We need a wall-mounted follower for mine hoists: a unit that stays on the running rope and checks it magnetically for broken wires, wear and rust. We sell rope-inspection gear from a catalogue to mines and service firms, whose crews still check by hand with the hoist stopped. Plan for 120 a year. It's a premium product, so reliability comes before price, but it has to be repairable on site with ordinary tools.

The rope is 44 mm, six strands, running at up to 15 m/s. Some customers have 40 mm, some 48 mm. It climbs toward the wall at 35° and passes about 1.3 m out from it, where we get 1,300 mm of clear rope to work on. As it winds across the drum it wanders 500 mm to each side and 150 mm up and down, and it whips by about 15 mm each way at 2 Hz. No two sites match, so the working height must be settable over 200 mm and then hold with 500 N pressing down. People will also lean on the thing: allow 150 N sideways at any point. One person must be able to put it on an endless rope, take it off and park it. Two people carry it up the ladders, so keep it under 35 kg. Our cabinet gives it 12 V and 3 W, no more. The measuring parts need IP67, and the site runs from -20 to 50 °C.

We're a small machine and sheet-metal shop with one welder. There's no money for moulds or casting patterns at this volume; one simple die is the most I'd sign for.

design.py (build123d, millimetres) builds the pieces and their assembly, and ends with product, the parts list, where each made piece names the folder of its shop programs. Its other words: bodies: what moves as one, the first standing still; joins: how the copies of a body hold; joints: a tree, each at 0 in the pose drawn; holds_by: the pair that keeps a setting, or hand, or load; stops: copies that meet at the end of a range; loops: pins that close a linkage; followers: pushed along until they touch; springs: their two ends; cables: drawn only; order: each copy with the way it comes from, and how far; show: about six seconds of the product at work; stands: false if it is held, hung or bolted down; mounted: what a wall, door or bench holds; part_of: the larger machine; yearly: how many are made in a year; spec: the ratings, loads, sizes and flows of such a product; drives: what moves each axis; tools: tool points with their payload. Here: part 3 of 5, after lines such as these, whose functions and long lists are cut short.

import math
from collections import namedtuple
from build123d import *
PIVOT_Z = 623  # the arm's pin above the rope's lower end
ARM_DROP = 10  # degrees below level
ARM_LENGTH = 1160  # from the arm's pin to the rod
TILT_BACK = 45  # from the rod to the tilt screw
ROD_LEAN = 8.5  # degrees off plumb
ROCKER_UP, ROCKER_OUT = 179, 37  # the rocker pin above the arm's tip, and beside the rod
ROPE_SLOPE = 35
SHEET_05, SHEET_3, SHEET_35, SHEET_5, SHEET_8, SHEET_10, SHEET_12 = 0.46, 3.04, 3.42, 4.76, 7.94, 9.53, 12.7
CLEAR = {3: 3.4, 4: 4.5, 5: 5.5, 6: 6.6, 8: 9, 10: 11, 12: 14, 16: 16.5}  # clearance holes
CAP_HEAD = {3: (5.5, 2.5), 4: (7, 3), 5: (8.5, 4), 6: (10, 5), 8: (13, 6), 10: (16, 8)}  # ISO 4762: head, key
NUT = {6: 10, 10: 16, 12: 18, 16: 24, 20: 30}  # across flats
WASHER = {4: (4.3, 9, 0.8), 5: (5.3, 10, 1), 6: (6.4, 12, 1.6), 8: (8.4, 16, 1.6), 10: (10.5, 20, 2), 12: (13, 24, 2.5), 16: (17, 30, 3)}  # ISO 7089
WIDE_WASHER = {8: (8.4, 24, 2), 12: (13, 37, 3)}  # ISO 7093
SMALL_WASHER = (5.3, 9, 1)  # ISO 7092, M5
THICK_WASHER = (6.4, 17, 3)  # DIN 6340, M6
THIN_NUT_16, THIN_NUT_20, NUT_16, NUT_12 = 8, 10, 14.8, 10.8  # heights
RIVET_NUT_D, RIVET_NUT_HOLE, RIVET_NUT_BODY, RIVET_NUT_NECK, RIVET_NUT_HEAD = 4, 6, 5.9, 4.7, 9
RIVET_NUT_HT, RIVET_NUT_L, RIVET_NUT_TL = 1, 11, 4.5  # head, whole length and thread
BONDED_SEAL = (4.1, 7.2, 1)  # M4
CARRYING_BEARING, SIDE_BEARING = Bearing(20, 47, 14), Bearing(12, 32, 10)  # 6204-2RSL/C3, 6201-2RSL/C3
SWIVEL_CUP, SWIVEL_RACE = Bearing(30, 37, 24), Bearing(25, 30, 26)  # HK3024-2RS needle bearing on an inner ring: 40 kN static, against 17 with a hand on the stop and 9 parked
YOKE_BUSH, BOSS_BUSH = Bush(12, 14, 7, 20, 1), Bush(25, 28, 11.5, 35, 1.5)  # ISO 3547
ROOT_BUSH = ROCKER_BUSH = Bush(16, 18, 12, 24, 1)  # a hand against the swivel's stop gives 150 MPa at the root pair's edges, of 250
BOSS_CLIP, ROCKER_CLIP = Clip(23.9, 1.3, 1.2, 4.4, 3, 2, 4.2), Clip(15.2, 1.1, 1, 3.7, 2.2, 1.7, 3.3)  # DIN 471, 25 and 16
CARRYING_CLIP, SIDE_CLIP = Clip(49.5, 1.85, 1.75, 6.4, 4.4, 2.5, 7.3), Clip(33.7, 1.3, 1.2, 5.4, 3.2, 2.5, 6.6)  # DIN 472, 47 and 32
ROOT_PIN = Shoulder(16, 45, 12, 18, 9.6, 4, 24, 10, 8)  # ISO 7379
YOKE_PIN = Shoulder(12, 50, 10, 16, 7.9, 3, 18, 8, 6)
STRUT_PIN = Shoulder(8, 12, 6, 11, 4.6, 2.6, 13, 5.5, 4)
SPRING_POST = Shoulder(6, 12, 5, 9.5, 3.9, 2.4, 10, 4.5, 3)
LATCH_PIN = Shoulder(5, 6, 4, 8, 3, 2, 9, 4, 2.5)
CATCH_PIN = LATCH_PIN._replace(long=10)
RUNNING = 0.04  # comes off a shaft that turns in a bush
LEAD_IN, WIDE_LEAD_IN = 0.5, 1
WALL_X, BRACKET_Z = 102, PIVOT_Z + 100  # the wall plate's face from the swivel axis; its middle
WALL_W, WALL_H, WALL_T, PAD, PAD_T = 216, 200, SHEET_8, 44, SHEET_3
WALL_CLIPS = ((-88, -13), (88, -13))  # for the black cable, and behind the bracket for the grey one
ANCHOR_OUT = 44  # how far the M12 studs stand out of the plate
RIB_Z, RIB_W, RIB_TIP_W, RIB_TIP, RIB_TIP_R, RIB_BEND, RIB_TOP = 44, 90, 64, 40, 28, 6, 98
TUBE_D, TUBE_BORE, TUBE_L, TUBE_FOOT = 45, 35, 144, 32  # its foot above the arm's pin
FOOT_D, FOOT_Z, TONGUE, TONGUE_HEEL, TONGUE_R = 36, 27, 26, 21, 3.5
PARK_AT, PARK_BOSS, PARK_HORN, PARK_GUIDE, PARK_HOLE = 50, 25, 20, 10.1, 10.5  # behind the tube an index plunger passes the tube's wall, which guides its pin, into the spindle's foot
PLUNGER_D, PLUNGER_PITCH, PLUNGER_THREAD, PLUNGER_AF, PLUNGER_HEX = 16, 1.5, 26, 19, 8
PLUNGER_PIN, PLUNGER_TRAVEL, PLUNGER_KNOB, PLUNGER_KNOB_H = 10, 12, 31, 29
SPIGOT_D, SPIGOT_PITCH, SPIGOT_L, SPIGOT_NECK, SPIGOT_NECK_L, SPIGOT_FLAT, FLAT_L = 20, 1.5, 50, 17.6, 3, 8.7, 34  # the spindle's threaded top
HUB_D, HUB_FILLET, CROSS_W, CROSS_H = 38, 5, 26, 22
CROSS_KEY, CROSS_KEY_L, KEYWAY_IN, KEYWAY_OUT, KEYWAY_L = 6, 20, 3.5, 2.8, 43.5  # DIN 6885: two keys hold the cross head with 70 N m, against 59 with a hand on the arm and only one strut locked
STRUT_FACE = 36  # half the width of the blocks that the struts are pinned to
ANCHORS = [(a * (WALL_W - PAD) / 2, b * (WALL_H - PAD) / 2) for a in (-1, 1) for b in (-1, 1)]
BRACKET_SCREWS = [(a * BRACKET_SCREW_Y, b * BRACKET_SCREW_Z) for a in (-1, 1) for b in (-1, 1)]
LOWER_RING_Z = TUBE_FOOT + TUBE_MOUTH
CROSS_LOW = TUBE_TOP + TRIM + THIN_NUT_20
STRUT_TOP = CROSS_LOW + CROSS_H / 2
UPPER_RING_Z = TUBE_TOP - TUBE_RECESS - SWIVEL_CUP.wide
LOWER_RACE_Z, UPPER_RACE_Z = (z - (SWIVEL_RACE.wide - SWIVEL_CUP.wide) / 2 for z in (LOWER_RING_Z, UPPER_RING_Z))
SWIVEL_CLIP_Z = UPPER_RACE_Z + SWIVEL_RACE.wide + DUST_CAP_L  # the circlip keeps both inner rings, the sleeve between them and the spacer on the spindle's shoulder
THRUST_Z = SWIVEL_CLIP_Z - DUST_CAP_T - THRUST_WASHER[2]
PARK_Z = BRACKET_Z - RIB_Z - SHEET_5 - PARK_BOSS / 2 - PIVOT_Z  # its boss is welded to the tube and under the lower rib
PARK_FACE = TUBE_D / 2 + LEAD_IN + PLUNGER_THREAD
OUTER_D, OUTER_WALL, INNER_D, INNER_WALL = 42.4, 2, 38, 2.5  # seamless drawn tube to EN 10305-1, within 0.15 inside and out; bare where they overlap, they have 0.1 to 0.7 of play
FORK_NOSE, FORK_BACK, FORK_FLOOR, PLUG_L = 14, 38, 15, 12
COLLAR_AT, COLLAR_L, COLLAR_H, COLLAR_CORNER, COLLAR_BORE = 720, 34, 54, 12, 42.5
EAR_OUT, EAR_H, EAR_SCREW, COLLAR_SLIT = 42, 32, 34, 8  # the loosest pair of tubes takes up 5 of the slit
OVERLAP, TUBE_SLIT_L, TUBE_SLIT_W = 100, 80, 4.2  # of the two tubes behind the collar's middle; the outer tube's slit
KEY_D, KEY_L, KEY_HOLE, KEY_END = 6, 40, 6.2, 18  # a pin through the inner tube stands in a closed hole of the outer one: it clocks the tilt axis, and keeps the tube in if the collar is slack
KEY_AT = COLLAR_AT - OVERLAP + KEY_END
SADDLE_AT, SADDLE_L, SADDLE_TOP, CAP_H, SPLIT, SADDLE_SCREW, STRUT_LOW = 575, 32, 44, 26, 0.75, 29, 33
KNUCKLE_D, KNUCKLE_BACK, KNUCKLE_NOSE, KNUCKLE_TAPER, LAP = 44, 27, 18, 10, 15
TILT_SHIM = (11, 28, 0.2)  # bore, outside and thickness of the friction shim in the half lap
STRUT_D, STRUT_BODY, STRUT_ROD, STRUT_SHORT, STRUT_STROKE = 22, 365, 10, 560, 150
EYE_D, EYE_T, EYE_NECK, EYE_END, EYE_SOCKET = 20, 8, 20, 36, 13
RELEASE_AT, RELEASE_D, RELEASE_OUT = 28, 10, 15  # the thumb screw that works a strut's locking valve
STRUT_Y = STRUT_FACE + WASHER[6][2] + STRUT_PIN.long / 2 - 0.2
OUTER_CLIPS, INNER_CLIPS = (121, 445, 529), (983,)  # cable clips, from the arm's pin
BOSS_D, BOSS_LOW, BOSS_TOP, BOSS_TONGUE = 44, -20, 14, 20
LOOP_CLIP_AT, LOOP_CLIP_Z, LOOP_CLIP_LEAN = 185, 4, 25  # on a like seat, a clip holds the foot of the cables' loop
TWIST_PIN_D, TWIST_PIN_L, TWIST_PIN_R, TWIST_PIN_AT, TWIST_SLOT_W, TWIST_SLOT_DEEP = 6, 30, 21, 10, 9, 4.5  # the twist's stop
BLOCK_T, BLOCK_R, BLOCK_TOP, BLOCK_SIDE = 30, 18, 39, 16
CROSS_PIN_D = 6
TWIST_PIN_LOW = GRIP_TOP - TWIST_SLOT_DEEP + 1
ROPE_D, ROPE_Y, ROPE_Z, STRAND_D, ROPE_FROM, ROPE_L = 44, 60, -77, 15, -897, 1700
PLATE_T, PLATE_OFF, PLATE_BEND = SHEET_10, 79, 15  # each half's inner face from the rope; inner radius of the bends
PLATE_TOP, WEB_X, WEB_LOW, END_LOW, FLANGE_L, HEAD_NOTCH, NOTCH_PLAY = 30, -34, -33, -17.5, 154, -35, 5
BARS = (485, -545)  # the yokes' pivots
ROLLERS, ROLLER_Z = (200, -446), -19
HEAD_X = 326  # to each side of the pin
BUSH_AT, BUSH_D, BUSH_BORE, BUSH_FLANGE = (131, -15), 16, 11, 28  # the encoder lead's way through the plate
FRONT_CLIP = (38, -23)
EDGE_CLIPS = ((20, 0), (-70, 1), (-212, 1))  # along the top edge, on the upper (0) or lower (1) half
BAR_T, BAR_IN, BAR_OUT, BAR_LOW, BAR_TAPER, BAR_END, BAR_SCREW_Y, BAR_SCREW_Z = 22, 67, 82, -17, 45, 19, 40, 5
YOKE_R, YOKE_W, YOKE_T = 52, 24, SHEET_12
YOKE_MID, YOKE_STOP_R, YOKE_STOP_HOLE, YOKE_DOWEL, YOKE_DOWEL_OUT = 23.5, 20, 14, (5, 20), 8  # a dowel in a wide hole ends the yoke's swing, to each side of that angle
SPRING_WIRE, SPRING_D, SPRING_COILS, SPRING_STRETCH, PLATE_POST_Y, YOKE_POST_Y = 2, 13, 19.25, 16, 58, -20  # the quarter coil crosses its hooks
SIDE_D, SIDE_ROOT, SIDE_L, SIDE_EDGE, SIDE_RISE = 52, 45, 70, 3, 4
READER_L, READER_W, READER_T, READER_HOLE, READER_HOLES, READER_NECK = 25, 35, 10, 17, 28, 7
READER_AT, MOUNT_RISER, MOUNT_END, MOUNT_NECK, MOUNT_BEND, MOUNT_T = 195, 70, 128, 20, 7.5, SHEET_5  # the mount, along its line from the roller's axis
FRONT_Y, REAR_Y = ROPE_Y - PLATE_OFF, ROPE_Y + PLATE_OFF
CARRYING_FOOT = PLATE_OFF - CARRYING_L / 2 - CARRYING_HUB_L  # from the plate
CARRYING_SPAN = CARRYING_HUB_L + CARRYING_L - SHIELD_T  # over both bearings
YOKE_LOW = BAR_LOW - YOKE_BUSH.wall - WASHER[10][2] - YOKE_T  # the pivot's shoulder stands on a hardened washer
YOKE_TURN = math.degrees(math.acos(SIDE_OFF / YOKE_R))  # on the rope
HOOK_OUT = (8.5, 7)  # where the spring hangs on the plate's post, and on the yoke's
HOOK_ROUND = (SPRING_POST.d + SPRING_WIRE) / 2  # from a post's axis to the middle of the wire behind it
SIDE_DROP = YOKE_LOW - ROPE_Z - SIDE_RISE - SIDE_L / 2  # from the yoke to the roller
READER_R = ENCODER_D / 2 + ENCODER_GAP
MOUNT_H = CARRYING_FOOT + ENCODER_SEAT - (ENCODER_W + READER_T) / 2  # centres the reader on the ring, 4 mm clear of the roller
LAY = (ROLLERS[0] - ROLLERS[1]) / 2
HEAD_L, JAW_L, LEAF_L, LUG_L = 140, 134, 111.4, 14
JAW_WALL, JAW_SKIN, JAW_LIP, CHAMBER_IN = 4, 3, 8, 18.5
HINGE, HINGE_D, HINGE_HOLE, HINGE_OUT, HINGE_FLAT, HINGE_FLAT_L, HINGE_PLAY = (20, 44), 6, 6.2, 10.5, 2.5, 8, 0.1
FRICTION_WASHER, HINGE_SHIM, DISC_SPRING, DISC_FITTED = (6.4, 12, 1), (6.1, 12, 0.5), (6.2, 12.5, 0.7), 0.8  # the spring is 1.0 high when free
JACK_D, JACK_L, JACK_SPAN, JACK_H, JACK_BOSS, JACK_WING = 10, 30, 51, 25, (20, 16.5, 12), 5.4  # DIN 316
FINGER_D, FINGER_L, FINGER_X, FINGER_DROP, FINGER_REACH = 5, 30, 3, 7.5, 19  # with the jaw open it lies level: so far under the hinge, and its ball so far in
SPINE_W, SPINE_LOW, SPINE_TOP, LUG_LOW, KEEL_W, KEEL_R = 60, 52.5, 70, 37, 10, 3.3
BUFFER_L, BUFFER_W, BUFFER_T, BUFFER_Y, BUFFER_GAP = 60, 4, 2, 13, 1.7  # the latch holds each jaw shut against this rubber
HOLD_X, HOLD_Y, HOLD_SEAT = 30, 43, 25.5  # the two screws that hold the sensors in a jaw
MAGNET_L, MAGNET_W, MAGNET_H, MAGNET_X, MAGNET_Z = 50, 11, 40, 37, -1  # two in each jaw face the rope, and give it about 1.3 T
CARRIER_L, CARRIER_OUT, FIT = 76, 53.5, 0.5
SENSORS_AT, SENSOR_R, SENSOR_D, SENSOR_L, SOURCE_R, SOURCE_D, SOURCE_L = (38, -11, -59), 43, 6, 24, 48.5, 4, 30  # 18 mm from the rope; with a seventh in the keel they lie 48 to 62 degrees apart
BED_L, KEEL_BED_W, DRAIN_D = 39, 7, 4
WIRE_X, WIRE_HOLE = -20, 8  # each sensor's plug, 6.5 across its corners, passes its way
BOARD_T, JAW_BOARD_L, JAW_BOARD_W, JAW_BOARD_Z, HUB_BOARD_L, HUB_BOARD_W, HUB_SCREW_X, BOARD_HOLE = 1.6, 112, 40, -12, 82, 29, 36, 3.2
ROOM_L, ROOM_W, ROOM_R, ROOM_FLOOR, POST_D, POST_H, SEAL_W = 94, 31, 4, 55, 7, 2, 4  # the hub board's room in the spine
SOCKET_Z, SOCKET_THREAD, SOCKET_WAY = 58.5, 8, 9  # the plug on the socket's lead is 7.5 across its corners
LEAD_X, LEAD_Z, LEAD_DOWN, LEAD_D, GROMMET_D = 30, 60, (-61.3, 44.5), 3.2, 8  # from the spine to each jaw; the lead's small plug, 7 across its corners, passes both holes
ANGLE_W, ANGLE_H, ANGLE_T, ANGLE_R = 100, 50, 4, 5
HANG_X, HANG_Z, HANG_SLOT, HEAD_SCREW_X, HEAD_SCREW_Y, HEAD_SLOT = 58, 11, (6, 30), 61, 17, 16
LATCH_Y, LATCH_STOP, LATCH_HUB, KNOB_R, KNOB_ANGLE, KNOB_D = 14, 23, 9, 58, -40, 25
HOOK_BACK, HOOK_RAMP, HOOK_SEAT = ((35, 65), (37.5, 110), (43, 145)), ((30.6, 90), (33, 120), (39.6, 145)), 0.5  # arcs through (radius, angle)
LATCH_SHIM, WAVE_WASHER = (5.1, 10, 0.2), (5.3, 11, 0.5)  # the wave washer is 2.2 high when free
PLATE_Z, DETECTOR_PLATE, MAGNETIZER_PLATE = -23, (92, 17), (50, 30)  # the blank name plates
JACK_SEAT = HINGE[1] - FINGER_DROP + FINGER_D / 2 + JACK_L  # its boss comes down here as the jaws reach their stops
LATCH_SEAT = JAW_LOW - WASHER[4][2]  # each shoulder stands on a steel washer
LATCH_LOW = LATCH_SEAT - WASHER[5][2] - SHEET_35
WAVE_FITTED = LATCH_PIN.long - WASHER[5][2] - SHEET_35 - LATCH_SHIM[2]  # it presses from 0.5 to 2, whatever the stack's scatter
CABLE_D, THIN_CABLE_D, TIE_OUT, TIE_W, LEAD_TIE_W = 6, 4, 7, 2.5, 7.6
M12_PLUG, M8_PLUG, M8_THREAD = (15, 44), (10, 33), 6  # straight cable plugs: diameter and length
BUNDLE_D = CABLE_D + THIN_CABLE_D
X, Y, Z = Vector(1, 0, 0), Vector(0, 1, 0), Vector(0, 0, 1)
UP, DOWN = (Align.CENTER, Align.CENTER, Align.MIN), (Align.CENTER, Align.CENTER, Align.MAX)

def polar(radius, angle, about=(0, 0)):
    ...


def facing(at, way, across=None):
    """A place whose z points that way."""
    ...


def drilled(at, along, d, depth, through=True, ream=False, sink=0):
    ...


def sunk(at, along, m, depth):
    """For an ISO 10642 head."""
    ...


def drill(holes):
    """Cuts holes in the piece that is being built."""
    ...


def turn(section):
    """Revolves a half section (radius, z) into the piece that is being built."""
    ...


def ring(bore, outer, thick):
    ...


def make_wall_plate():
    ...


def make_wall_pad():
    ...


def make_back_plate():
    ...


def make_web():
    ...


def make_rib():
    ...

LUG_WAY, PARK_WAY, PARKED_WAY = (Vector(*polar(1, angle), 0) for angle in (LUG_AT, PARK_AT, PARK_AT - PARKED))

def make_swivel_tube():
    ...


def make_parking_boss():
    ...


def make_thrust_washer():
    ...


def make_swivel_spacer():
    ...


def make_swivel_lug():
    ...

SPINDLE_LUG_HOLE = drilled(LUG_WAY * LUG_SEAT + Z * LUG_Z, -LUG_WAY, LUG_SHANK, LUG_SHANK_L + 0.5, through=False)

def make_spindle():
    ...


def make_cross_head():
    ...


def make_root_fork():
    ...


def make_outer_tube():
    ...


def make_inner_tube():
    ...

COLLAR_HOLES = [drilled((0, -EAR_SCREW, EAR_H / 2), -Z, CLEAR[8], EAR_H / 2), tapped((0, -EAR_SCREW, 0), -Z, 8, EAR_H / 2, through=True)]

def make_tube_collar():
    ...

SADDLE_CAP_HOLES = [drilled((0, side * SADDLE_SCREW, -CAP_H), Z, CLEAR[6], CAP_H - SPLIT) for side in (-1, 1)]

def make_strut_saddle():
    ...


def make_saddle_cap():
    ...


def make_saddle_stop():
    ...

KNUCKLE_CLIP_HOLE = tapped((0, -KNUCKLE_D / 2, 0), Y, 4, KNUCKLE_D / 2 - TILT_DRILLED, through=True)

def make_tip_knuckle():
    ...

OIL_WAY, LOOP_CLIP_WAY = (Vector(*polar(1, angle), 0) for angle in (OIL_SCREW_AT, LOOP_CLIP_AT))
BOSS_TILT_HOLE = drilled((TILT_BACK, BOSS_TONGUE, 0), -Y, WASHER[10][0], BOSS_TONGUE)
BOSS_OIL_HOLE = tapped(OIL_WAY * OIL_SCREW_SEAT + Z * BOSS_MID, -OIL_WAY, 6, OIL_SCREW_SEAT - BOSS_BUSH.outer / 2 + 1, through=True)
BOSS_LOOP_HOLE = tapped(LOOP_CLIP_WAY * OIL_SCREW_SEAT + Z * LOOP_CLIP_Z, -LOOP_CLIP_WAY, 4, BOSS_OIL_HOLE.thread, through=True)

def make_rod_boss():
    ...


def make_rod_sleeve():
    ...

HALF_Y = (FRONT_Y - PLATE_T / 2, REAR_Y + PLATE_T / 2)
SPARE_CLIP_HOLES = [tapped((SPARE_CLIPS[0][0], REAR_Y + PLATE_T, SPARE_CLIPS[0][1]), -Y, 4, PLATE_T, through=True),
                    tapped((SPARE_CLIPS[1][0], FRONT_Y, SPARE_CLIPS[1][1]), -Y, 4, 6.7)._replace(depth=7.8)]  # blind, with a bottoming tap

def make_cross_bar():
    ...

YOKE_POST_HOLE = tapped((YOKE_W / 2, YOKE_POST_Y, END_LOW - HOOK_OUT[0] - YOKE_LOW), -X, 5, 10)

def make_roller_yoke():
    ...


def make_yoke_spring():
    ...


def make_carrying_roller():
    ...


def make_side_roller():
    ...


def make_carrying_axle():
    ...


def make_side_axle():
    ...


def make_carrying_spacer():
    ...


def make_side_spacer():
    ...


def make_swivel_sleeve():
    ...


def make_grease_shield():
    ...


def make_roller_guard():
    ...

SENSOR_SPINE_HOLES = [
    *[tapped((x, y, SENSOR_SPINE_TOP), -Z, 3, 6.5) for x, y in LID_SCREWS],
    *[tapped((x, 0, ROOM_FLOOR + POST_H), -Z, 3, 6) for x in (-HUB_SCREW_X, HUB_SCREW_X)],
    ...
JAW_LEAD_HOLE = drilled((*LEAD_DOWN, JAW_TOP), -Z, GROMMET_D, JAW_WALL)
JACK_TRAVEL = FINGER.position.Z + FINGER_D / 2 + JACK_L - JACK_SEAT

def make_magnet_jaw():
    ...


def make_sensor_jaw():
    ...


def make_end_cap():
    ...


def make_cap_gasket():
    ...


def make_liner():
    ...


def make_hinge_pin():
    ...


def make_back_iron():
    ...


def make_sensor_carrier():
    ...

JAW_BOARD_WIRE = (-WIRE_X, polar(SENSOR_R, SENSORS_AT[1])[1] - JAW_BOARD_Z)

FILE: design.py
def board(long, wide, screw_x, wire=None):
    with BuildPart() as piece:
        with BuildSketch():
            RectangleRounded(long, wide, 2)
            with Locations((-screw_x, 0), (screw_x, 0)):
                Circle(BOARD_HOLE / 2, mode=Mode.SUBTRACT)
            if wire:
                with Locations(wire):
                    Circle(WIRE_HOLE / 2, mode=Mode.SUBTRACT)
        extrude(amount=BOARD_T)
    return piece.part


def make_jaw_board():
    return board(JAW_BOARD_L, JAW_BOARD_W, HOLD_X, JAW_BOARD_WIRE)


def make_hub_board():
    return board(HUB_BOARD_L, HUB_BOARD_W, HUB_SCREW_X)


KNOB_AT = polar(KNOB_R, KNOB_ANGLE)
LATCH_HOLE = sunk((*KNOB_AT, SHEET_35), -Z, 5, SHEET_35)


def latch_sketch():
    """The hook gathers the other jaw's pin from 9 mm out and draws it in; the buffers then press the pin into a seat. Open, the knob's arm meets a third pin."""
    back, ramp, wide = [polar(*point) for point in HOOK_BACK], [polar(*point) for point in HOOK_RAMP], LATCH_PIN.d + 0.2
    inner, tip = 2 * LATCH_Y - wide / 2 - 0.2, HOOK_RAMP[-1][1]
    with BuildSketch(mode=Mode.PRIVATE) as sketch:
        with BuildLine():
            ThreePointArc(*back)
            Line(back[-1], ramp[-1])
            ThreePointArc(*ramp)
            Line(ramp[0], (0, inner))
            CenterArc((0, 0), inner, 90, tip - 90)
            Polyline(polar(inner, tip), (0, 0), back[0])
        make_face()
        fillet([sketch.vertices().sort_by_distance((*corner, 0))[0] for corner in (back[0], back[-1], ramp[-1], polar(inner, tip))], 1.2)
        with Locations((0, inner + (wide + 0.2 + HOOK_SEAT) / 2)):
            SlotCenterToCenter(0.2 + HOOK_SEAT, wide, rotation=90, mode=Mode.SUBTRACT)
        with Locations(Vector(KNOB_AT) / 2):
            SlotCenterToCenter(KNOB_R, 2 * LATCH_HUB, rotation=KNOB_ANGLE)
        Circle(wide / 2, mode=Mode.SUBTRACT)
    return sketch.sketch


def make_latch():
    with BuildPart() as piece:
        extrude(latch_sketch(), SHEET_35)
        drill([LATCH_HOLE])
    return piece.part


def name_plate(long, high):
    with BuildPart() as piece:
        with BuildSketch():
            RectangleRounded(long, high, 1.5)
        extrude(amount=SHEET_05)
    return piece.part


def make_detector_plate():
    return name_plate(*DETECTOR_PLATE)


def make_magnetizer_plate():
    return name_plate(*MAGNETIZER_PLATE)


# ================================================================ bought pieces
def shank(m, long):
    tip = min(0.6, 0.12 * m)
    return [(m / 2, tip - long), (m / 2 - tip, -long), (0, -long)]


def screw(section, key, top, deep):
    with BuildPart() as piece:
        turn(section)
        with BuildSketch(Plane.XY.offset(top)):
            RegularPolygon(key / 2, 6, major_radius=False)
        extrude(amount=-deep, mode=Mode.SUBTRACT)
    return piece.part


def make_cap_screw(m, long):
    head, key = CAP_HEAD[m]
    return screw([(0, m), (head / 2 - 0.09 * m, m), (head / 2, 0.9 * m), (head / 2, 0), (m / 2, 0), *shank(m, long)], key, m, 0.55 * m)


def make_button_screw(m, long):
    r, high = {3: 2.85, 4: 3.8, 6: 5.25}[m], 0.55 * m
    return screw([(0, high), (0.42 * m, high), (0.9 * r, 0.45 * high), (r, 0.15 * high), (r, 0), (m / 2, 0), *shank(m, long)], 0.63 * m, high, 0.35 * m)


def make_sunk_screw(m, long):
    return screw([(0, 0), (1.12 * m, 0), (m / 2, -0.62 * m), *shank(m, long)], 0.66 * m, 0, 0.4 * m)


def make_set_screw(m, long):
    return screw([(0, 0), (m / 2, 0), *shank(m, long)], m / 2, 0, m / 2)


def make_shoulder_screw(size):
    r, top = (size.d - 0.03) / 2, size.long + size.high
    return screw([(0, top), (0.46 * size.head, top), (size.head / 2, top - 0.04 * size.head), (size.head / 2, size.long), (r, size.long), (r, 0), (size.neck / 2, 0),
                  (size.neck / 2, -size.neck_long), (size.m / 2, -size.neck_long), *shank(size.m, size.thread)], size.key, top, 0.6 * size.high)


def make_nut(m, high, insert=0):
    flat, edge = NUT[m] / 2, 0.1 * m
    crown = [(flat - 0.5, high), (flat - 1.5, high + insert), (m / 2, high + insert)] if insert else [(m / 2, high)]
    with BuildPart() as piece:
        turn([(m / 2, 0), (flat - 0.1, 0), (1.17 * flat, edge), (1.17 * flat, high - edge), (flat - 0.1, high), *crown])
        with BuildSketch():
            RegularPolygon(flat, 6, major_radius=False)
        extrude(amount=high + insert, mode=Mode.INTERSECT)
    return piece.part


def make_pin(d, long):
    with BuildPart() as piece:
        Cylinder(d / 2, long, align=UP)
        chamfer(piece.edges().filter_by(GeomType.CIRCLE), min(0.1 * d, LEAD_IN))
    return piece.part


def make_jack_finger():
    with BuildPart() as piece:
        with BuildSketch(Plane.XZ):
            with Locations((0, (FINGER_L - FINGER_D) / 2)):
                SlotOverall(FINGER_L, FINGER_D, rotation=90)
            split(bisect_by=Plane.YZ)
        revolve(axis=Axis.Z)
    return piece.part


def make_jack_screw():
    (seat, top, high), lobe = JACK_BOSS, 0.165 * JACK_SPAN
    with BuildPart() as piece:
        turn([(0, high), (top / 2, high), (seat / 2, 0), (JACK_D / 2, 0), *shank(JACK_D, JACK_L)])
        for side in (-1, 1):
            with BuildSketch(Plane.XZ):
                with Locations((side * (JACK_SPAN / 2 - lobe), JACK_H - lobe)):
                    Circle(lobe)
                with Locations((side * top / 4, 0.55 * high)):
                    Rectangle(top / 4, 0.7 * high)
                make_hull()
            extrude(amount=JACK_WING / 2, both=True)
    return piece.part


def make_parking_plunger():
    """Its body, with the hexagon's seat at the origin."""
    with BuildPart() as piece:
        turn([(0, 0), (PLUNGER_D / 2, 0), *shank(PLUNGER_D, PLUNGER_THREAD)])
        with BuildSketch():
            RegularPolygon(PLUNGER_AF / 2, 6, major_radius=False)
        extrude(amount=PLUNGER_HEX)
        Cylinder(PLUNGER_PIN / 2 + 0.03, 4 * PLUNGER_THREAD, mode=Mode.SUBTRACT)
    return piece.part


def make_parking_pin():
    """With its knob, as it stands in the body when it is out."""
    low, r, high = PLUNGER_HEX + 0.3, PLUNGER_KNOB / 2, PLUNGER_KNOB_H
    with BuildPart() as piece:
        turn([(0, low + high), (r, low + high, 0.3 * high), (r, low + 0.6 * high, 3), (0.62 * r, low + 0.35 * high, 10), (0.62 * r, low), (PLUNGER_PIN / 2, low),
              *shank(PLUNGER_PIN, PLUNGER_THREAD + PLUNGER_TRAVEL)])
    return piece.part


def make_cross_key():
    with BuildPart() as piece:
        Box(CROSS_KEY_L, CROSS_KEY, CROSS_KEY, align=UP)
        chamfer(piece.edges(), 0.3)
    return piece.part


def make_insert(m, long):
    with BuildPart() as piece:
        turn([(m / 2, 0), (m / 2 + 0.5, 0), (m / 2 + 0.5, -long), (m / 2, -long)])
    return piece.part


def make_rivet_nut_nut():
    with BuildPart() as nut:
        Cylinder(RIVET_NUT_HEAD / 2, RIVET_NUT_HT, align=(Align.CENTER, Align.CENTER, Align.MIN))
        Cylinder(RIVET_NUT_BODY / 2, RIVET_NUT_L - RIVET_NUT_HT, align=(Align.CENTER, Align.CENTER, Align.MAX))
        chamfer(nut.faces().sort_by(Axis.Z)[0].edges(), 0.4)
        with Locations((0, 0, (RIVET_NUT_HT - RIVET_NUT_L) / 2 - 0.3)):
            with PolarLocations(RIVET_NUT_BODY / 2, 24):  # straight knurl
                Box(0.3, 0.06 * RIVET_NUT_BODY, RIVET_NUT_L - RIVET_NUT_HT - 0.6, mode=Mode.SUBTRACT)
        Cylinder(RIVET_NUT_D / 2, 3 * RIVET_NUT_L, mode=Mode.SUBTRACT)
        with Locations((0, 0, RIVET_NUT_HT - RIVET_NUT_L + RIVET_NUT_TL)):  # the neck that folds
            Cylinder(RIVET_NUT_NECK / 2, RIVET_NUT_L, align=(Align.CENTER, Align.CENTER, Align.MIN), mode=Mode.SUBTRACT)
    return nut.part


def make_spring_pin(d, long):
    with BuildPart() as piece:
        add(make_pin(d, long))
        Cylinder(0.3 * d, long, align=UP, mode=Mode.SUBTRACT)
        with Locations((0, -d / 2, 0)):
            Box(0.7, d, long, align=UP, mode=Mode.SUBTRACT)
    return piece.part


def make_disc_spring():
    (bore, outer, thick), cone = DISC_SPRING, DISC_FITTED - DISC_SPRING[2]
    with BuildPart() as piece:
        turn([(bore / 2, cone), (outer / 2, 0), (outer / 2, thick), (bore / 2, DISC_FITTED)])
    return piece.part


def make_wave_washer():
    """Three waves, at its working height."""
    (bore, outer, thick), turns = WAVE_WASHER, [math.radians(angle) for angle in range(0, 360, 10)]
    wave = (WAVE_FITTED - thick) / 2
    rims = [Edge.make_spline([(d / 2 * math.cos(a), d / 2 * math.sin(a), wave + wave * math.cos(3 * a)) for a in turns], periodic=True) for d in (bore, outer)]
    with BuildPart() as piece:
        extrude(Face.make_surface_from_curves(*rims), amount=thick, dir=Z)
    return piece.part


def make_inner_ring(size):
    return ring(size.bore, size.bore + 0.32 * (size.outer - size.bore), size.wide)


def make_outer_ring(size):
    return ring(size.bore + 0.32 * (size.outer - size.bore) + 0.6, size.outer, size.wide)


def make_needle_ring(size, play=0):
    with BuildPart() as piece:
        add(ring(size.bore + play, size.outer, size.wide))
        chamfer(piece.edges().filter_by(GeomType.CIRCLE), 0.4)
    return piece.part


def make_bush(size):
    r, out, low = size.bore / 2, size.outer / 2, size.wall - size.long
    with BuildPart() as piece:
        turn([(r, low), (out - 0.2, low), (out, low + 0.6), (out, 0, size.wall), (size.flange / 2, 0), (size.flange / 2, size.wall), (r, size.wall, 2 * size.wall)])
    return piece.part


def make_shaft_circlip(size):
    inner, across = size.groove / 2, size.gap / 2 + size.hole
    with BuildPart() as piece:
        with BuildSketch():
            with Locations((0, 0.2 * size.back)):
                Circle(inner + 0.8 * size.back)
            with Locations((-across, -0.6 * inner), (across, -0.6 * inner)):
                Rectangle(2 * size.hole, inner + size.lug, align=(Align.CENTER, Align.MAX))
            Circle(inner + size.lug, mode=Mode.INTERSECT)
            Circle(inner, mode=Mode.SUBTRACT)
            Rectangle(size.gap, inner + 2 * size.lug, align=(Align.CENTER, Align.MAX), mode=Mode.SUBTRACT)
            down = math.sqrt((inner + size.lug - size.hole) ** 2 - across**2)
            with Locations((-across, -down), (across, -down)):
                Circle(size.hole / 2, mode=Mode.SUBTRACT)
        extrude(amount=size.thick)
    return piece.part


def make_bore_circlip(size):
    outer = size.groove / 2
    across = size.gap / 2 + size.hole
    down = math.sqrt((outer - size.lug + size.hole) ** 2 - across**2)
    with BuildPart() as piece:
        with BuildSketch():
            Circle(outer)
            with Locations((0, -0.2 * size.back)):
                Circle(outer - 0.8 * size.back, mode=Mode.SUBTRACT)
            with Locations((-across, -down), (across, -down)):
                Circle(0.95 * size.hole)
                Circle(size.hole / 2, mode=Mode.SUBTRACT)
            Rectangle(size.gap, 2 * outer, align=(Align.CENTER, Align.MAX), mode=Mode.SUBTRACT)
        extrude(amount=size.thick)
    return piece.part


def strut_eye(neck):
    """At the origin, with its pin along y and its neck up z."""
    with BuildPart() as piece:
        with BuildSketch(Plane.XZ):
            Circle(EYE_D / 2)
            Rectangle(STRUT_ROD, neck, align=(Align.CENTER, Align.MIN))
            Circle(STRUT_PIN.d / 2 + 0.05, mode=Mode.SUBTRACT)
        extrude(amount=EYE_T / 2, both=True)
    return piece.part


def make_strut_tube():
    r, bore = STRUT_D / 2, STRUT_ROD / 2 + 0.05
    with BuildPart() as piece:
        turn([(0, EYE_NECK), (r, EYE_NECK, 4), (r, STRUT_BODY - 10), (r - 0.8, STRUT_BODY - 8), (r, STRUT_BODY - 6), (r, STRUT_BODY, 2), (bore, STRUT_BODY), (bore, EYE_NECK + 6), (0, EYE_NECK + 6)])
        add(strut_eye(EYE_NECK))
    return piece.part


def make_strut_rod():
    with BuildPart() as piece:
        with Locations((0, 0, EYE_END)):
            Cylinder(STRUT_ROD / 2, STRUT_SHORT - EYE_END - EYE_NECK - 6, align=UP)
            Cylinder(4, 12, align=DOWN)
    return piece.part


def make_strut_end():
    with BuildPart() as piece:
        turn([(0, EYE_NECK), (EYE_SOCKET / 2, EYE_NECK), (EYE_SOCKET / 2, EYE_END), (4, EYE_END), (4, EYE_END - 13), (0, EYE_END - 13)])
        add(strut_eye(EYE_NECK))
        with Locations(facing((0, RELEASE_OUT, RELEASE_AT), Y)):
            Cylinder(RELEASE_D / 2, RELEASE_D / 2, align=DOWN)
            Cylinder(RELEASE_D / 4, RELEASE_OUT - 5, align=DOWN)
    return piece.part


def make_rope():
    """Six strands, right-hand lay."""
    with BuildSketch() as section:
        Circle(ROPE_D / 2 - STRAND_D / 2)
        with PolarLocations(ROPE_D / 2 - STRAND_D / 2, 6, start_angle=360 * (ROPE_FROM - ROLLERS[0]) / LAY):
            Circle(STRAND_D / 2)
    return Solid.extrude_linear_with_rotation(section.face(), (0, 0, 0), (0, 0, ROPE_L), 360 * ROPE_L / LAY)


def make_reader():
    with BuildPart() as piece:
        with BuildSketch():
            with Locations((READER_R + READER_L / 2, 0)):
                RectangleRounded(READER_L, READER_W, 1.5)
        extrude(amount=READER_T)
        with Locations(facing((READER_R + READER_L, 0, READER_T / 2), X)):
            Cylinder(4, READER_NECK + M8_THREAD, align=UP)  # its M8 socket
        for y in (-READER_HOLES / 2, READER_HOLES / 2):
            drill([drilled((READER_R + READER_HOLE, y, READER_T), -Z, d, deep) for d, deep in ((CLEAR[3], READER_T), (5.8, 3.2))])
    return piece.part


def make_plate_bush():
    r, end = BUSH_D / 2, -PLATE_T - 2.5
    with BuildPart() as piece:
        turn([(BUSH_BORE / 2, 0), (r - 1.4, 0), (r - 1.4, end), (r - 0.4, end), (r + 0.5, -PLATE_T - 0.1), (r - 0.1, -PLATE_T - 0.1), (r - 0.1, 0), (BUSH_FLANGE / 2, 0), (BUSH_FLANGE / 2, 2, 1), (BUSH_BORE / 2, 2, 1)])
        for angle in (0, 90):  # four barbed legs
            Box(BUSH_FLANGE, 2.5, -end, rotation=(0, 0, angle), align=DOWN, mode=Mode.SUBTRACT)
    return piece.part


def make_bush_insert():
    """Split, so that it goes round the cable behind the plug; a lip on each side of the bush's flange keeps it in."""
    r, lip, flange, nose = BUSH_BORE / 2, BUSH_BORE / 2 + 0.7, 2, -4
    with BuildPart() as piece:
        turn([(THIN_CABLE_D / 2, nose), (r - 0.5, nose), (lip, 0), (r, 0), (r, flange), (lip, flange), (lip, flange + 1, 0.5), (THIN_CABLE_D / 2, flange + 1)])
    return piece.part


def make_grommet():
    r = GROMMET_D / 2 + 0.4  # its wall is squeezed by a seventh between lead and hole
    with BuildPart() as piece:
        turn([(LEAD_D / 2, -JAW_WALL), (r - 0.6, -JAW_WALL), (r, 1 - JAW_WALL), (r, 0), (r + 1.1, 0), (r + 1.1, 1.5, 0.8), (LEAD_D / 2, 1.5)])
    return piece.part


SOCKET_HEX, PLUG_D, PLUG_AXIS, PLUG_OUT = 3, 14, 24, 14


def make_socket():
    with BuildPart() as piece:
        with BuildSketch():
            RegularPolygon(7, 6, major_radius=False)
        extrude(amount=SOCKET_HEX)
        turn([(0, -SOCKET_THREAD), (6, -SOCKET_THREAD), (6, SOCKET_HEX + 8), (0, SOCKET_HEX + 8)])
    return piece.part


def make_plug():
    """Angled; its cable leaves along x."""
    with BuildPart() as piece:
        turn([(0, SOCKET_HEX + 9), (6, SOCKET_HEX + 9), (6, SOCKET_HEX), (PLUG_D / 2, SOCKET_HEX), (PLUG_D / 2, SOCKET_HEX + 12), (6, SOCKET_HEX + 13), (6, PLUG_AXIS + 6, 3), (0, PLUG_AXIS + 6)])
        with Locations(facing((0, 0, PLUG_AXIS), X)):
            Cone(5, 4, PLUG_OUT, align=UP)
    return piece.part


def make_straight_plug(size, thread=0):
    """From its mouth to the cable's boot; thread is the size of its coupling nut."""
    r, long = size[0] / 2, size[1]
    mouth = [(0, M8_THREAD + 1), (thread / 2, M8_THREAD + 1), (thread / 2, 0)] if thread else [(0, 0), (0.8 * r, 0), (0.8 * r, r)]
    with BuildPart() as piece:
        turn([*mouth, (r, mouth[-1][1]), (r, 0.35 * long), (0.85 * r, 0.37 * long), (0.85 * r, 0.7 * long), (0.55 * r, long), (0, long)])
    return piece.part


def make_knob():
    with BuildPart() as piece:
        with Locations((0, 0, 0.4 * KNOB_D)):
            Sphere(KNOB_D / 2)
        split(bisect_by=Plane.XY)
        Cylinder(2.5, 12, align=UP, mode=Mode.SUBTRACT)
    return piece.part


def make_magnet():
    with BuildPart() as piece:  # poled through its thickness; in both jaws the upper one turns north to the rope, and the lower one south
        Box(MAGNET_L, MAGNET_W, MAGNET_H)
        chamfer(piece.edges(), 0.5)
    return piece.part


def make_buffer():
    with BuildPart() as piece:
        Box(BUFFER_L, BUFFER_W, BUFFER_T, align=UP)
    return piece.part


BAND = 1.2


def clip_reach(d):
    """From a P-clip's screw to its cable."""
    return d / 2 + 8


def make_cable_clip(d):
    """The screw is at the origin, and the cable runs along y."""
    with BuildPart() as piece:
        with BuildSketch(Plane.XZ):
            with Locations((-clip_reach(d), d / 2 + BAND)):
                Circle(d / 2 + BAND)
            with Locations((-clip_reach(d), 0)):
                Rectangle(clip_reach(d) + 5, 2 * BAND, align=(Align.MIN, Align.MIN))
            with Locations((-clip_reach(d), d / 2 + BAND)):
                Circle(d / 2, mode=Mode.SUBTRACT)
        extrude(amount=5, both=True)
        fillet(piece.edges().filter_by(Axis.Z).group_by(Axis.X)[-1], 4)
        Cylinder(2.2, 4 * BAND, mode=Mode.SUBTRACT)
    return piece.part


def make_cable_tie(d, wide):
    """Drawn tight round one cable or both, which run along z."""
    r = d / 2 - 0.3
    with BuildPart() as piece:
        with BuildSketch():
            Circle(r + 1)
            with Locations((r + 2, 0)):
                RectangleRounded(4, 5, 0.8)
                Rectangle(12, 1.2, align=(Align.MIN, Align.CENTER))  # what is left of its tail
            Circle(r, mode=Mode.SUBTRACT)
        extrude(amount=wide / 2, both=True)
    return piece.part


# ================================================================ places
def leaning(angle):
    """Turned about y so that x rises."""
    return Rot(0, -angle, 0)


def spot(frame, *at):
    return (frame * Pos(*at)).position


def way(frame, direction):
    return spot(frame, direction) - frame.position


def seated(frame, hole, lift=0):
    """Where a screw's head bears over that hole."""
    return frame * facing(hole.at - hole.along * lift, -hole.along)


def both_ends(frame, low, high):
    """Two places that face each other along the frame's z."""
    return [frame * Pos(0, 0, low), frame * facing((0, 0, high), -Z, X)]


def hooked(posts):
    """The ends of a spring, where its hooks pass behind the two posts."""
    near, far = (spot(post, 0, 0, out) for post, out in zip(posts, HOOK_OUT))
    pull = (far - near).normalized()
    return [at + side * pull * HOOK_ROUND / pull.cross(way(post, Z)).length for at, side, post in zip((near, far), (-1, 1), posts)]


WORLD = Location()
WALL = facing((WALL_X, 0, BRACKET_Z), X, Y)
SPINDLE = Pos(0, 0, PIVOT_Z)
CROSS_HEAD = SPINDLE * Pos(0, 0, CROSS_LOW)
PARKING = SPINDLE * Pos(0, 0, PARK_Z) * Rot(0, 0, PARK_AT)
PLUNGER = PARKING * facing((PARK_FACE, 0, 0), X, Y)
ARM = SPINDLE * leaning(ARM_DROP)
COLLAR, SADDLE, KNUCKLE = (ARM * Pos(-at, 0, 0) for at in (COLLAR_AT, SADDLE_AT, ARM_LENGTH - TILT_BACK))
OUTER_TUBE, INNER_TUBE = ARM * Pos(-FORK_BACK, 0, 0), ARM * Pos(OVERLAP - COLLAR_AT, 0, 0)

TIP = KNUCKLE * leaning(ROD_LEAN - ARM_DROP) * Pos(-TILT_BACK, 0, 0)
ROCKER = TIP * Pos(-ROCKER_OUT, 0, ROCKER_UP)
CARRIAGE = ROCKER * leaning(ROPE_SLOPE - ROD_LEAN)
ROCKER_PIN = CARRIAGE * facing((0, FRONT_Y, 0), Y, X)
AXLES = [CARRIAGE * facing((ROLLERS[0], FRONT_Y, ROLLER_Z), Y, X), CARRIAGE * facing((ROLLERS[1], REAR_Y, ROLLER_Z), -Y, X)]
CARRYING = [axle * Pos(0, 0, CARRYING_FOOT) for axle in AXLES]
READER = AXLES[0] * Rot(0, 0, -READER_AT)
ENDS = [CARRIAGE * Pos(BARS[0], ROPE_Y, 0) * Rot(0, 0, 180), CARRIAGE * Pos(BARS[1], ROPE_Y, 0)]
YOKES = [end * Pos(0, 0, YOKE_LOW) * Rot(0, 0, YOKE_TURN) for end in ENDS]
POSTS = [place for end, yoke in zip(ENDS, YOKES) for place in (end * facing(((BAR_T + PLATE_T) / 2, PLATE_POST_Y, END_LOW), -Z), seated(yoke, YOKE_POST_HOLE))]  # of each spring: on the plate, on the yoke
HOOKS = [hooked(POSTS[:2]), hooked(POSTS[2:])]
SPRING_L = (HOOKS[0][1] - HOOKS[0][0]).length
SIDE_AXLES = [yoke * facing((0, y, 0), -Z, X) for yoke in YOKES for y in (-YOKE_R, YOKE_R)]
SIDE = [axle * Pos(0, 0, SIDE_DROP) for axle in SIDE_AXLES]
HEADS = DETECTOR, MAGNETIZER = CARRIAGE * Pos(-HEAD_X, ROPE_Y, ROPE_Z), CARRIAGE * Pos(HEAD_X, ROPE_Y, ROPE_Z) * Rot(0, 0, 180)
JAWS = [head * Rot(0, 0, angle) for head in HEADS for angle in (180, 0)]  # of each head: the one with the latch, then the one beside the plate
JAW_ENDS = [jaw * facing((end * JAW_L / 2, 0, 0), X, Y) for jaw in JAWS for end in (-1, 1)]
HINGE_ENDS = [jaw * facing((end * HEAD_L / 2, *HINGE), end * X, Y) for jaw in JAWS for end in (-1, 1)]
BRAKED_ENDS = HINGE_ENDS[:4]
JACK = MAGNETIZER * Pos(0, 0, JACK_SEAT + JACK_TRAVEL)
JAW_BOARDS = [jaw * facing((0, CARRIER_OUT, JAW_BOARD_Z), Y, -X) for jaw in JAWS[:2]]
HUB_BOARD = DETECTOR * Pos(0, 0, ROOM_FLOOR + POST_H)
SOCKET = DETECTOR * facing((HEAD_L / 2, 0, SOCKET_Z), X, Z)
LATCHES = [head * Pos(0, -LATCH_Y, LATCH_LOW) for head in HEADS]
LATCH_PINS = [head * facing((x, -LATCH_Y, LATCH_SEAT), -Z, X) for head in HEADS for x in (0, -LATCH_STOP)]  # pivot, stop
CATCH_PINS = [head * facing((0, LATCH_Y, LATCH_SEAT), -Z, X) for head in HEADS]
STRUT_ENDS = [(spot(SPINDLE, 0, y, STRUT_TOP), spot(SADDLE, 0, y, STRUT_LOW)) for y in (-STRUT_Y, STRUT_Y)]
STRUT_WAY, STRUT_L = (STRUT_ENDS[0][1] - STRUT_ENDS[0][0]).normalized(), (STRUT_ENDS[0][1] - STRUT_ENDS[0][0]).length
STRUT_TOPS = [facing(top, STRUT_WAY, Y.cross(STRUT_WAY)) for top, _ in STRUT_ENDS]
STRUT_LOWS = [facing(low, -STRUT_WAY, STRUT_WAY.cross(Y)) for _, low in STRUT_ENDS]
STRUT_PINS = [frame * facing((0, side * (STRUT_FACE + WASHER[6][2]), z), side * Y) for frame, z in ((SPINDLE, STRUT_TOP), (SADDLE, STRUT_LOW)) for side in (-1, 1)]
ARM_CLIPS = [ARM * facing((-at, -d / 2 - RIVET_NUT_HT, 0), -Y, Z) for d, places in ((OUTER_D, OUTER_CLIPS), (INNER_D, INNER_CLIPS)) for at in places]
PLATE_CLIPS = [CARRIAGE * facing((FRONT_CLIP[0], FRONT_Y - PLATE_T, FRONT_CLIP[1]), -Y, -X), *[CARRIAGE * facing((x, HALF_Y[half], PLATE_TOP), Z, Y) for x, half in EDGE_CLIPS],
               CARRIAGE * facing(SPARE_CLIP_HOLES[0].at, Y, -X), WALL * facing((*WALL_CLIPS[0], 0), -Z, X)]
THIN_CLIPS = [CARRIAGE * facing(SPARE_CLIP_HOLES[1].at, Y, -Z), WALL * facing((*WALL_CLIPS[1], 0), -Z, Y)]
TIP_CLIPS = [KNUCKLE * facing(KNUCKLE_CLIP_HOLE.at, -Y, Z), TIP * facing(BOSS_LOOP_HOLE.at, LOOP_CLIP_WAY, LOOP_CLIP_WAY.cross(Z)) * Rot(0, 0, LOOP_CLIP_LEAN)]
LONG_SCREWED, SHORT_SCREWED = PLATE_CLIPS + THIN_CLIPS[1:], TIP_CLIPS + THIN_CLIPS[:1]
READER_PLUG = READER * facing((READER_R + READER_L + READER_NECK, 0, MOUNT_H + READER_T / 2), X)
PLATE_BUSH = CARRIAGE * facing((BUSH_AT[0], FRONT_Y - PLATE_T, BUSH_AT[1]), -Y)
BASE_PLUGS = [SPINDLE * facing((103, -58, 305), (0, -0.3, -1)), THIN_CLIPS[1] * facing((-clip_reach(THIN_CABLE_D), 65, THIN_CABLE_D / 2 + BAND), -Y)]  # the cabinet's leads join here
GROMMETS = [*[seated(DETECTOR, hole) for hole in SENSOR_SPINE_HOLES[-2:]], *[seated(jaw, JAW_LEAD_HOLE) for jaw in JAWS[:2]]]
ROPE = CARRIAGE * facing((ROPE_FROM, ROPE_Y, ROPE_Z), X, Z)

# the two cables side by side along the arm: each tie's distance from the arm's pin, its angle below the side, and the arm's thickness there
TIED = ((1095, 27, KNUCKLE_D), (955, 29, INNER_D), (772, 12, INNER_D), (660, 16, OUTER_D), (262, 33, OUTER_D))
TIES = [ARM * Rot(angle, 0, 0) * facing((-at, -d / 2 - TIE_OUT, 0), X, -Z) for at, angle, d in TIED]
LOOP_TIES = [frame * Pos(at) * leaning(angle) * facing((0, 0, 0), X, across) for frame, at, angle, across in (  # round both where they hang free
    (CARRIAGE, (28, -64, -88), 215, -Y), (TIP, (-23, -11, 27), 240, -Y), (SPINDLE, (-36, -27, -95), -15, -Z))]
LEAD_TIES = [frame * Pos(at) * leaning(angle) * facing((0, 0, 0), X, -Y) for frame, at, angle in ((CARRIAGE, (81, -72, -62), 215), (SPINDLE, (82, 0, -104), 65), (SPINDLE, (86, 2, -50), 90))]
BUNDLE = sorted([*[(at, *polar(d / 2 + TIE_OUT, 180 + angle), angle) for at, angle, d in TIED], (850, -25, -8, 0), *[(COLLAR_AT + end * COLLAR_L / 3, -EAR_OUT - 4, 0, 0) for end in (-1, 1)],
                 (ARM_LENGTH - TILT_BACK, -(KNUCKLE_D + BUNDLE_D) / 2 - BAND, -clip_reach(BUNDLE_D), 0), (SADDLE_AT, -STRUT_FACE - 5, -10, 0),
                 *[(at, -(d + BUNDLE_D) / 2 - RIVET_NUT_HT - BAND, -clip_reach(BUNDLE_D), 0) for d, places in ((OUTER_D, OUTER_CLIPS), (INNER_D, INNER_CLIPS)) for at in places]], reverse=True)

if __name__ == "__main__":
    wall_pad, rib, swivel_cup, swivel_race, cross_key = make_wall_pad(), make_rib(), make_needle_ring(SWIVEL_CUP, RUNNING), make_needle_ring(SWIVEL_RACE), make_cross_key()
    root_bush, boss_bush, rocker_bush, yoke_bush = map(make_bush, (ROOT_BUSH, BOSS_BUSH, ROCKER_BUSH, YOKE_BUSH))
    anchor, anchor_washer, anchor_nut = make_pin(12, ANCHOR_OUT + WALL_T + PAD_T), ring(*WIDE_WASHER[12]), make_nut(12, NUT_12)
    washer = {m: ring(*sizes) for m, sizes in WASHER.items()}
    cap = {size: make_cap_screw(*size) for size in ((3, 6), (3, 10), (4, 12), (5, 8), (6, 8), (6, 16), (6, 20), (6, 25), (6, 35), (8, 20), (8, 30), (8, 35), (10, 16), (10, 35))}
    button = {size: make_button_screw(*size) for size in ((3, 6), (3, 8), (4, 8), (4, 10), (4, 14), (6, 20))}
    csk = {size: make_sunk_screw(*size) for size in ((3, 8), (4, 14), (5, 12))}
    inner = {size: make_inner_ring(size) for size in (CARRYING_BEARING, SIDE_BEARING)}
    outer = {size: make_outer_ring(size) for size in inner}
    strut_tube, strut_rod, strut_end, strut_pin, eye_washer = make_strut_tube(), make_strut_rod(), make_strut_end(), make_shoulder_screw(STRUT_PIN), ring(*WIDE_WASHER[8])
    thin_nut, stud_nut, cross_bar, yoke = make_nut(16, THIN_NUT_16), make_nut(16, NUT_16), make_cross_bar(), make_roller_yoke()
    carrying_axle, carrying_roller, carrying_spacer, carrying_clip, shield = make_carrying_axle(), make_carrying_roller(), make_carrying_spacer(), make_bore_circlip(CARRYING_CLIP), make_grease_shield()
    side_axle, side_roller, side_spacer, side_clip, guard = make_side_axle(), make_side_roller(), make_side_spacer(), make_bore_circlip(SIDE_CLIP), make_roller_guard()
    finger, sensor_jaw, magnet_jaw, end_cap, cap_gasket, liner = make_jack_finger(), make_sensor_jaw(), make_magnet_jaw(), make_end_cap(), make_cap_gasket(), make_liner()
    hinge_pin, hinge_screw, back_iron, magnet, carrier, jaw_board = make_hinge_pin(), make_set_screw(4, 8), make_back_iron(), make_magnet(), make_sensor_carrier(), make_jaw_board()
    sensor, source, insert_4, insert_3, grommet = make_pin(SENSOR_D, SENSOR_L), make_pin(SOURCE_D, SOURCE_L), make_insert(4, 6), make_insert(3, 4), make_grommet()
    friction_washer, hinge_shim, disc_spring, hinge_nut = ring(*FRICTION_WASHER), ring(*HINGE_SHIM), make_disc_spring(), make_nut(6, 5.2, 1.8)
    latch, latch_pin, catch_pin, latch_shim, wave_washer, knob = make_latch(), make_shoulder_screw(LATCH_PIN), make_shoulder_screw(CATCH_PIN), ring(*LATCH_SHIM), make_wave_washer(), make_knob()
    yoke_pin, yoke_dowel, yoke_spring, bar_washer = make_shoulder_screw(YOKE_PIN), make_pin(*YOKE_DOWEL), make_yoke_spring(), ring(*THICK_WASHER)
    post, post_washer = make_shoulder_screw(SPRING_POST), ring(*SMALL_WASHER)
    arm_clip, plate_clip, thin_clip, rivet_nut = *map(make_cable_clip, (BUNDLE_D, CABLE_D, THIN_CABLE_D)), make_rivet_nut_nut()
    tie, lead_tie = make_cable_tie(BUNDLE_D, TIE_W), make_cable_tie(THIN_CABLE_D, LEAD_TIE_W)
    bracket_screws = [WALL * facing((*at, -2 * SHEET_5), -Z) for at in BRACKET_SCREWS]
    carrying_rings = [place for frame in CARRYING for place in both_ends(frame, 0, CARRYING_SPAN)]
    side_rings = [place for frame in SIDE for place in both_ends(frame, 0, SIDE_L)]
    plate_studs = [frame * facing((0, 0, -PLATE_T), -Z, X) for frame in (ROCKER_PIN, *AXLES)]
    hang_screws = [head * facing((x, PLATE_OFF - ANGLE_T, HANG_Z - ROPE_Z), -Y) for head in HEADS for x in (-HANG_X, HANG_X)]
    head_screws = [head * Pos(x, HEAD_SCREW_Y, SPINE_TOP + ANGLE_T) for head in HEADS for x in (-HEAD_SCREW_X, HEAD_SCREW_X)]
    root_nut = ARM * facing((0, ROOT_PIN.long / 2, 0), Y, X)
    buffer, hold_seal, wide_circlip, rod_pin = make_buffer(), ring(*BONDED_SEAL), make_shaft_circlip(BOSS_CLIP), make_spring_pin(CROSS_PIN_D, BLOCK_T)
    sensor_places = [*[(jaw, angle, 0) for jaw in JAWS[:2] for angle in SENSORS_AT], (DETECTOR, 90, (KEEL_BED_W - SOURCE_D) / 2 - 0.15)]

    assembly = Compound(children=[
        WALL * make_wall_plate(),  # Wall plate-1
        *[WALL * Pos(*at, WALL_T) * wall_pad for at in ANCHORS],  # Wall pad
        *[WALL * Pos(*at, -ANCHOR_OUT) * anchor for at in ANCHORS],  # Anchor stud
        *[WALL * facing((*at, 0), -Z) * anchor_washer for at in ANCHORS],  # Anchor washer
        *[WALL * facing((*at, -WIDE_WASHER[12][2] - k * NUT_12), -Z) * anchor_nut for k in (0, 1) for at in ANCHORS],  # Anchor nut
        WALL * Pos(0, 0, -SHEET_5) * make_back_plate(),  # Back plate-1
        facing((TUBE_D / 2, SHEET_5 / 2, BRACKET_Z), -Y, X) * make_web(),  # Web-1
        *[facing((0, 0, BRACKET_Z + side * RIB_Z), side * Z, X) * rib for side in (-1, 1)],  # Rib
        SPINDLE * Pos(0, 0, TUBE_FOOT) * make_swivel_tube(),  # Swivel tube-1
        PARKING * make_parking_boss(),  # Parking boss-1
        PLUNGER * make_parking_plunger(),  # Parking plunger-1
        PLUNGER * Pos(0, 0, PLUNGER_TRAVEL) * make_parking_pin(),  # Parking pin-1
        *[place * washer[8] for place in bracket_screws],  # Bracket washer
        *[place * Pos(0, 0, WASHER[8][2]) * cap[8, 20] for place in bracket_screws],  # Bracket screw
        *[SPINDLE * Pos(0, 0, z) * swivel_cup for z in (LOWER_RING_Z, UPPER_RING_Z)],  # Swivel outer ring
        *[SPINDLE * Pos(0, 0, z) * swivel_race for z in (LOWER_RACE_Z, UPPER_RACE_Z)],  # Swivel inner ring
        SPINDLE * make_spindle(),  # Spindle-1
        SPINDLE * Pos(0, 0, THRUST_Z) * make_thrust_washer(),  # Thrust washer-1
        SPINDLE * Pos(0, 0, UPPER_RACE_Z + SWIVEL_RACE.wide) * make_swivel_spacer(),  # Swivel spacer-1
        SPINDLE * Pos(0, 0, LOWER_RACE_Z + SWIVEL_RACE.wide) * make_swivel_sleeve(),  # Swivel sleeve-1
        SPINDLE * Pos(0, 0, SWIVEL_CLIP_Z) * wide_circlip,  # Swivel circlip-1
        SPINDLE * facing(SPINDLE_LUG_HOLE.at, LUG_WAY, Z) * make_swivel_lug(),  # Swivel lug-1
        *[SPINDLE * facing((0, side * TONGUE / 2, 0), side * Y) * root_bush for side in (-1, 1)],  # Root bush
        CROSS_HEAD * make_cross_head(),  # Cross head-1
        *[CROSS_HEAD * facing((0, side * (SPIGOT_D / 2 + KEYWAY_OUT - CROSS_KEY), CROSS_H / 2), side * Y, Z) * cross_key for side in (-1, 1)],  # Cross head key
        CROSS_HEAD * Pos(0, 0, -THIN_NUT_20) * make_nut(SPIGOT_D, THIN_NUT_20),  # Trim nut-1
        CROSS_HEAD * facing((SPIGOT_FLAT + 10, 0, CROSS_H / 2), X) * make_set_screw(6, 10),  # Cross head set screw-1
        ARM * make_root_fork(),  # Root fork-1
        root_nut * facing((0, 0, 0), -Z, X) * make_shoulder_screw(ROOT_PIN),  # Root pin-1
        root_nut * washer[ROOT_PIN.m],  # Root washer-1
        root_nut * Pos(0, 0, WASHER[ROOT_PIN.m][2]) * make_nut(ROOT_PIN.m, NUT_12, 3.6),  # Root nut-1
        OUTER_TUBE * make_outer_tube(),  # Outer tube-1
        INNER_TUBE * make_inner_tube(),  # Inner tube-1
        ARM * facing((-KEY_AT, 0.1 - INNER_D / 2, 0), Y) * make_spring_pin(KEY_D, KEY_L),  # Tube key-1
        COLLAR * make_tube_collar(),  # Tube collar-1
        seated(COLLAR, COLLAR_HOLES[0]) * cap[8, 35],  # Collar screw-1
        SADDLE * make_strut_saddle(),  # Strut saddle-1
        SADDLE * make_saddle_cap(),  # Saddle cap-1
        SADDLE * facing((SADDLE_L / 2, 0, 0), X) * make_saddle_stop(),  # Saddle stop-1
        *[seated(SADDLE, hole) * cap[6, 35] for hole in SADDLE_CAP_HOLES],  # Saddle screw
        *[place * strut_tube for place in STRUT_TOPS],  # Strut tube
        *[place * strut_rod for place in STRUT_LOWS],  # Strut rod
        *[place * strut_end for place in STRUT_LOWS],  # Strut end
        *[place * strut_pin for place in STRUT_PINS],  # Strut pin
        *[place * Pos(0, 0, -WASHER[6][2]) * washer[6] for place in STRUT_PINS],  # Strut seat washer
        *[place * washer[8] for place in STRUT_PINS],  # Strut inner washer
        *[place * Pos(0, 0, STRUT_PIN.long - WIDE_WASHER[8][2]) * eye_washer for place in STRUT_PINS],  # Strut outer washer
        KNUCKLE * make_tip_knuckle(),  # Tip knuckle-1
        seated(TIP, BOSS_TILT_HOLE) * washer[10],  # Tilt washer-1
        seated(TIP, BOSS_TILT_HOLE, WASHER[10][2]) * cap[10, 35],  # Tilt screw-1
        KNUCKLE * facing((0, 0, 0), -Y) * ring(*TILT_SHIM),  # Tilt shim-1
        TIP * make_rod_boss(),  # Rod boss-1
        *[place * boss_bush for place in both_ends(TIP, BOSS_TOP, BOSS_LOW)],  # Boss bush
        seated(TIP, BOSS_OIL_HOLE) * cap[6, 8],  # Oil screw-1
        TIP * Pos(*polar(TWIST_PIN_R, TWIST_PIN_AT), TWIST_PIN_LOW) * make_pin(TWIST_PIN_D, TWIST_PIN_L),  # Twist stop pin-1
        TIP * make_rod_sleeve(),  # Rod sleeve-1
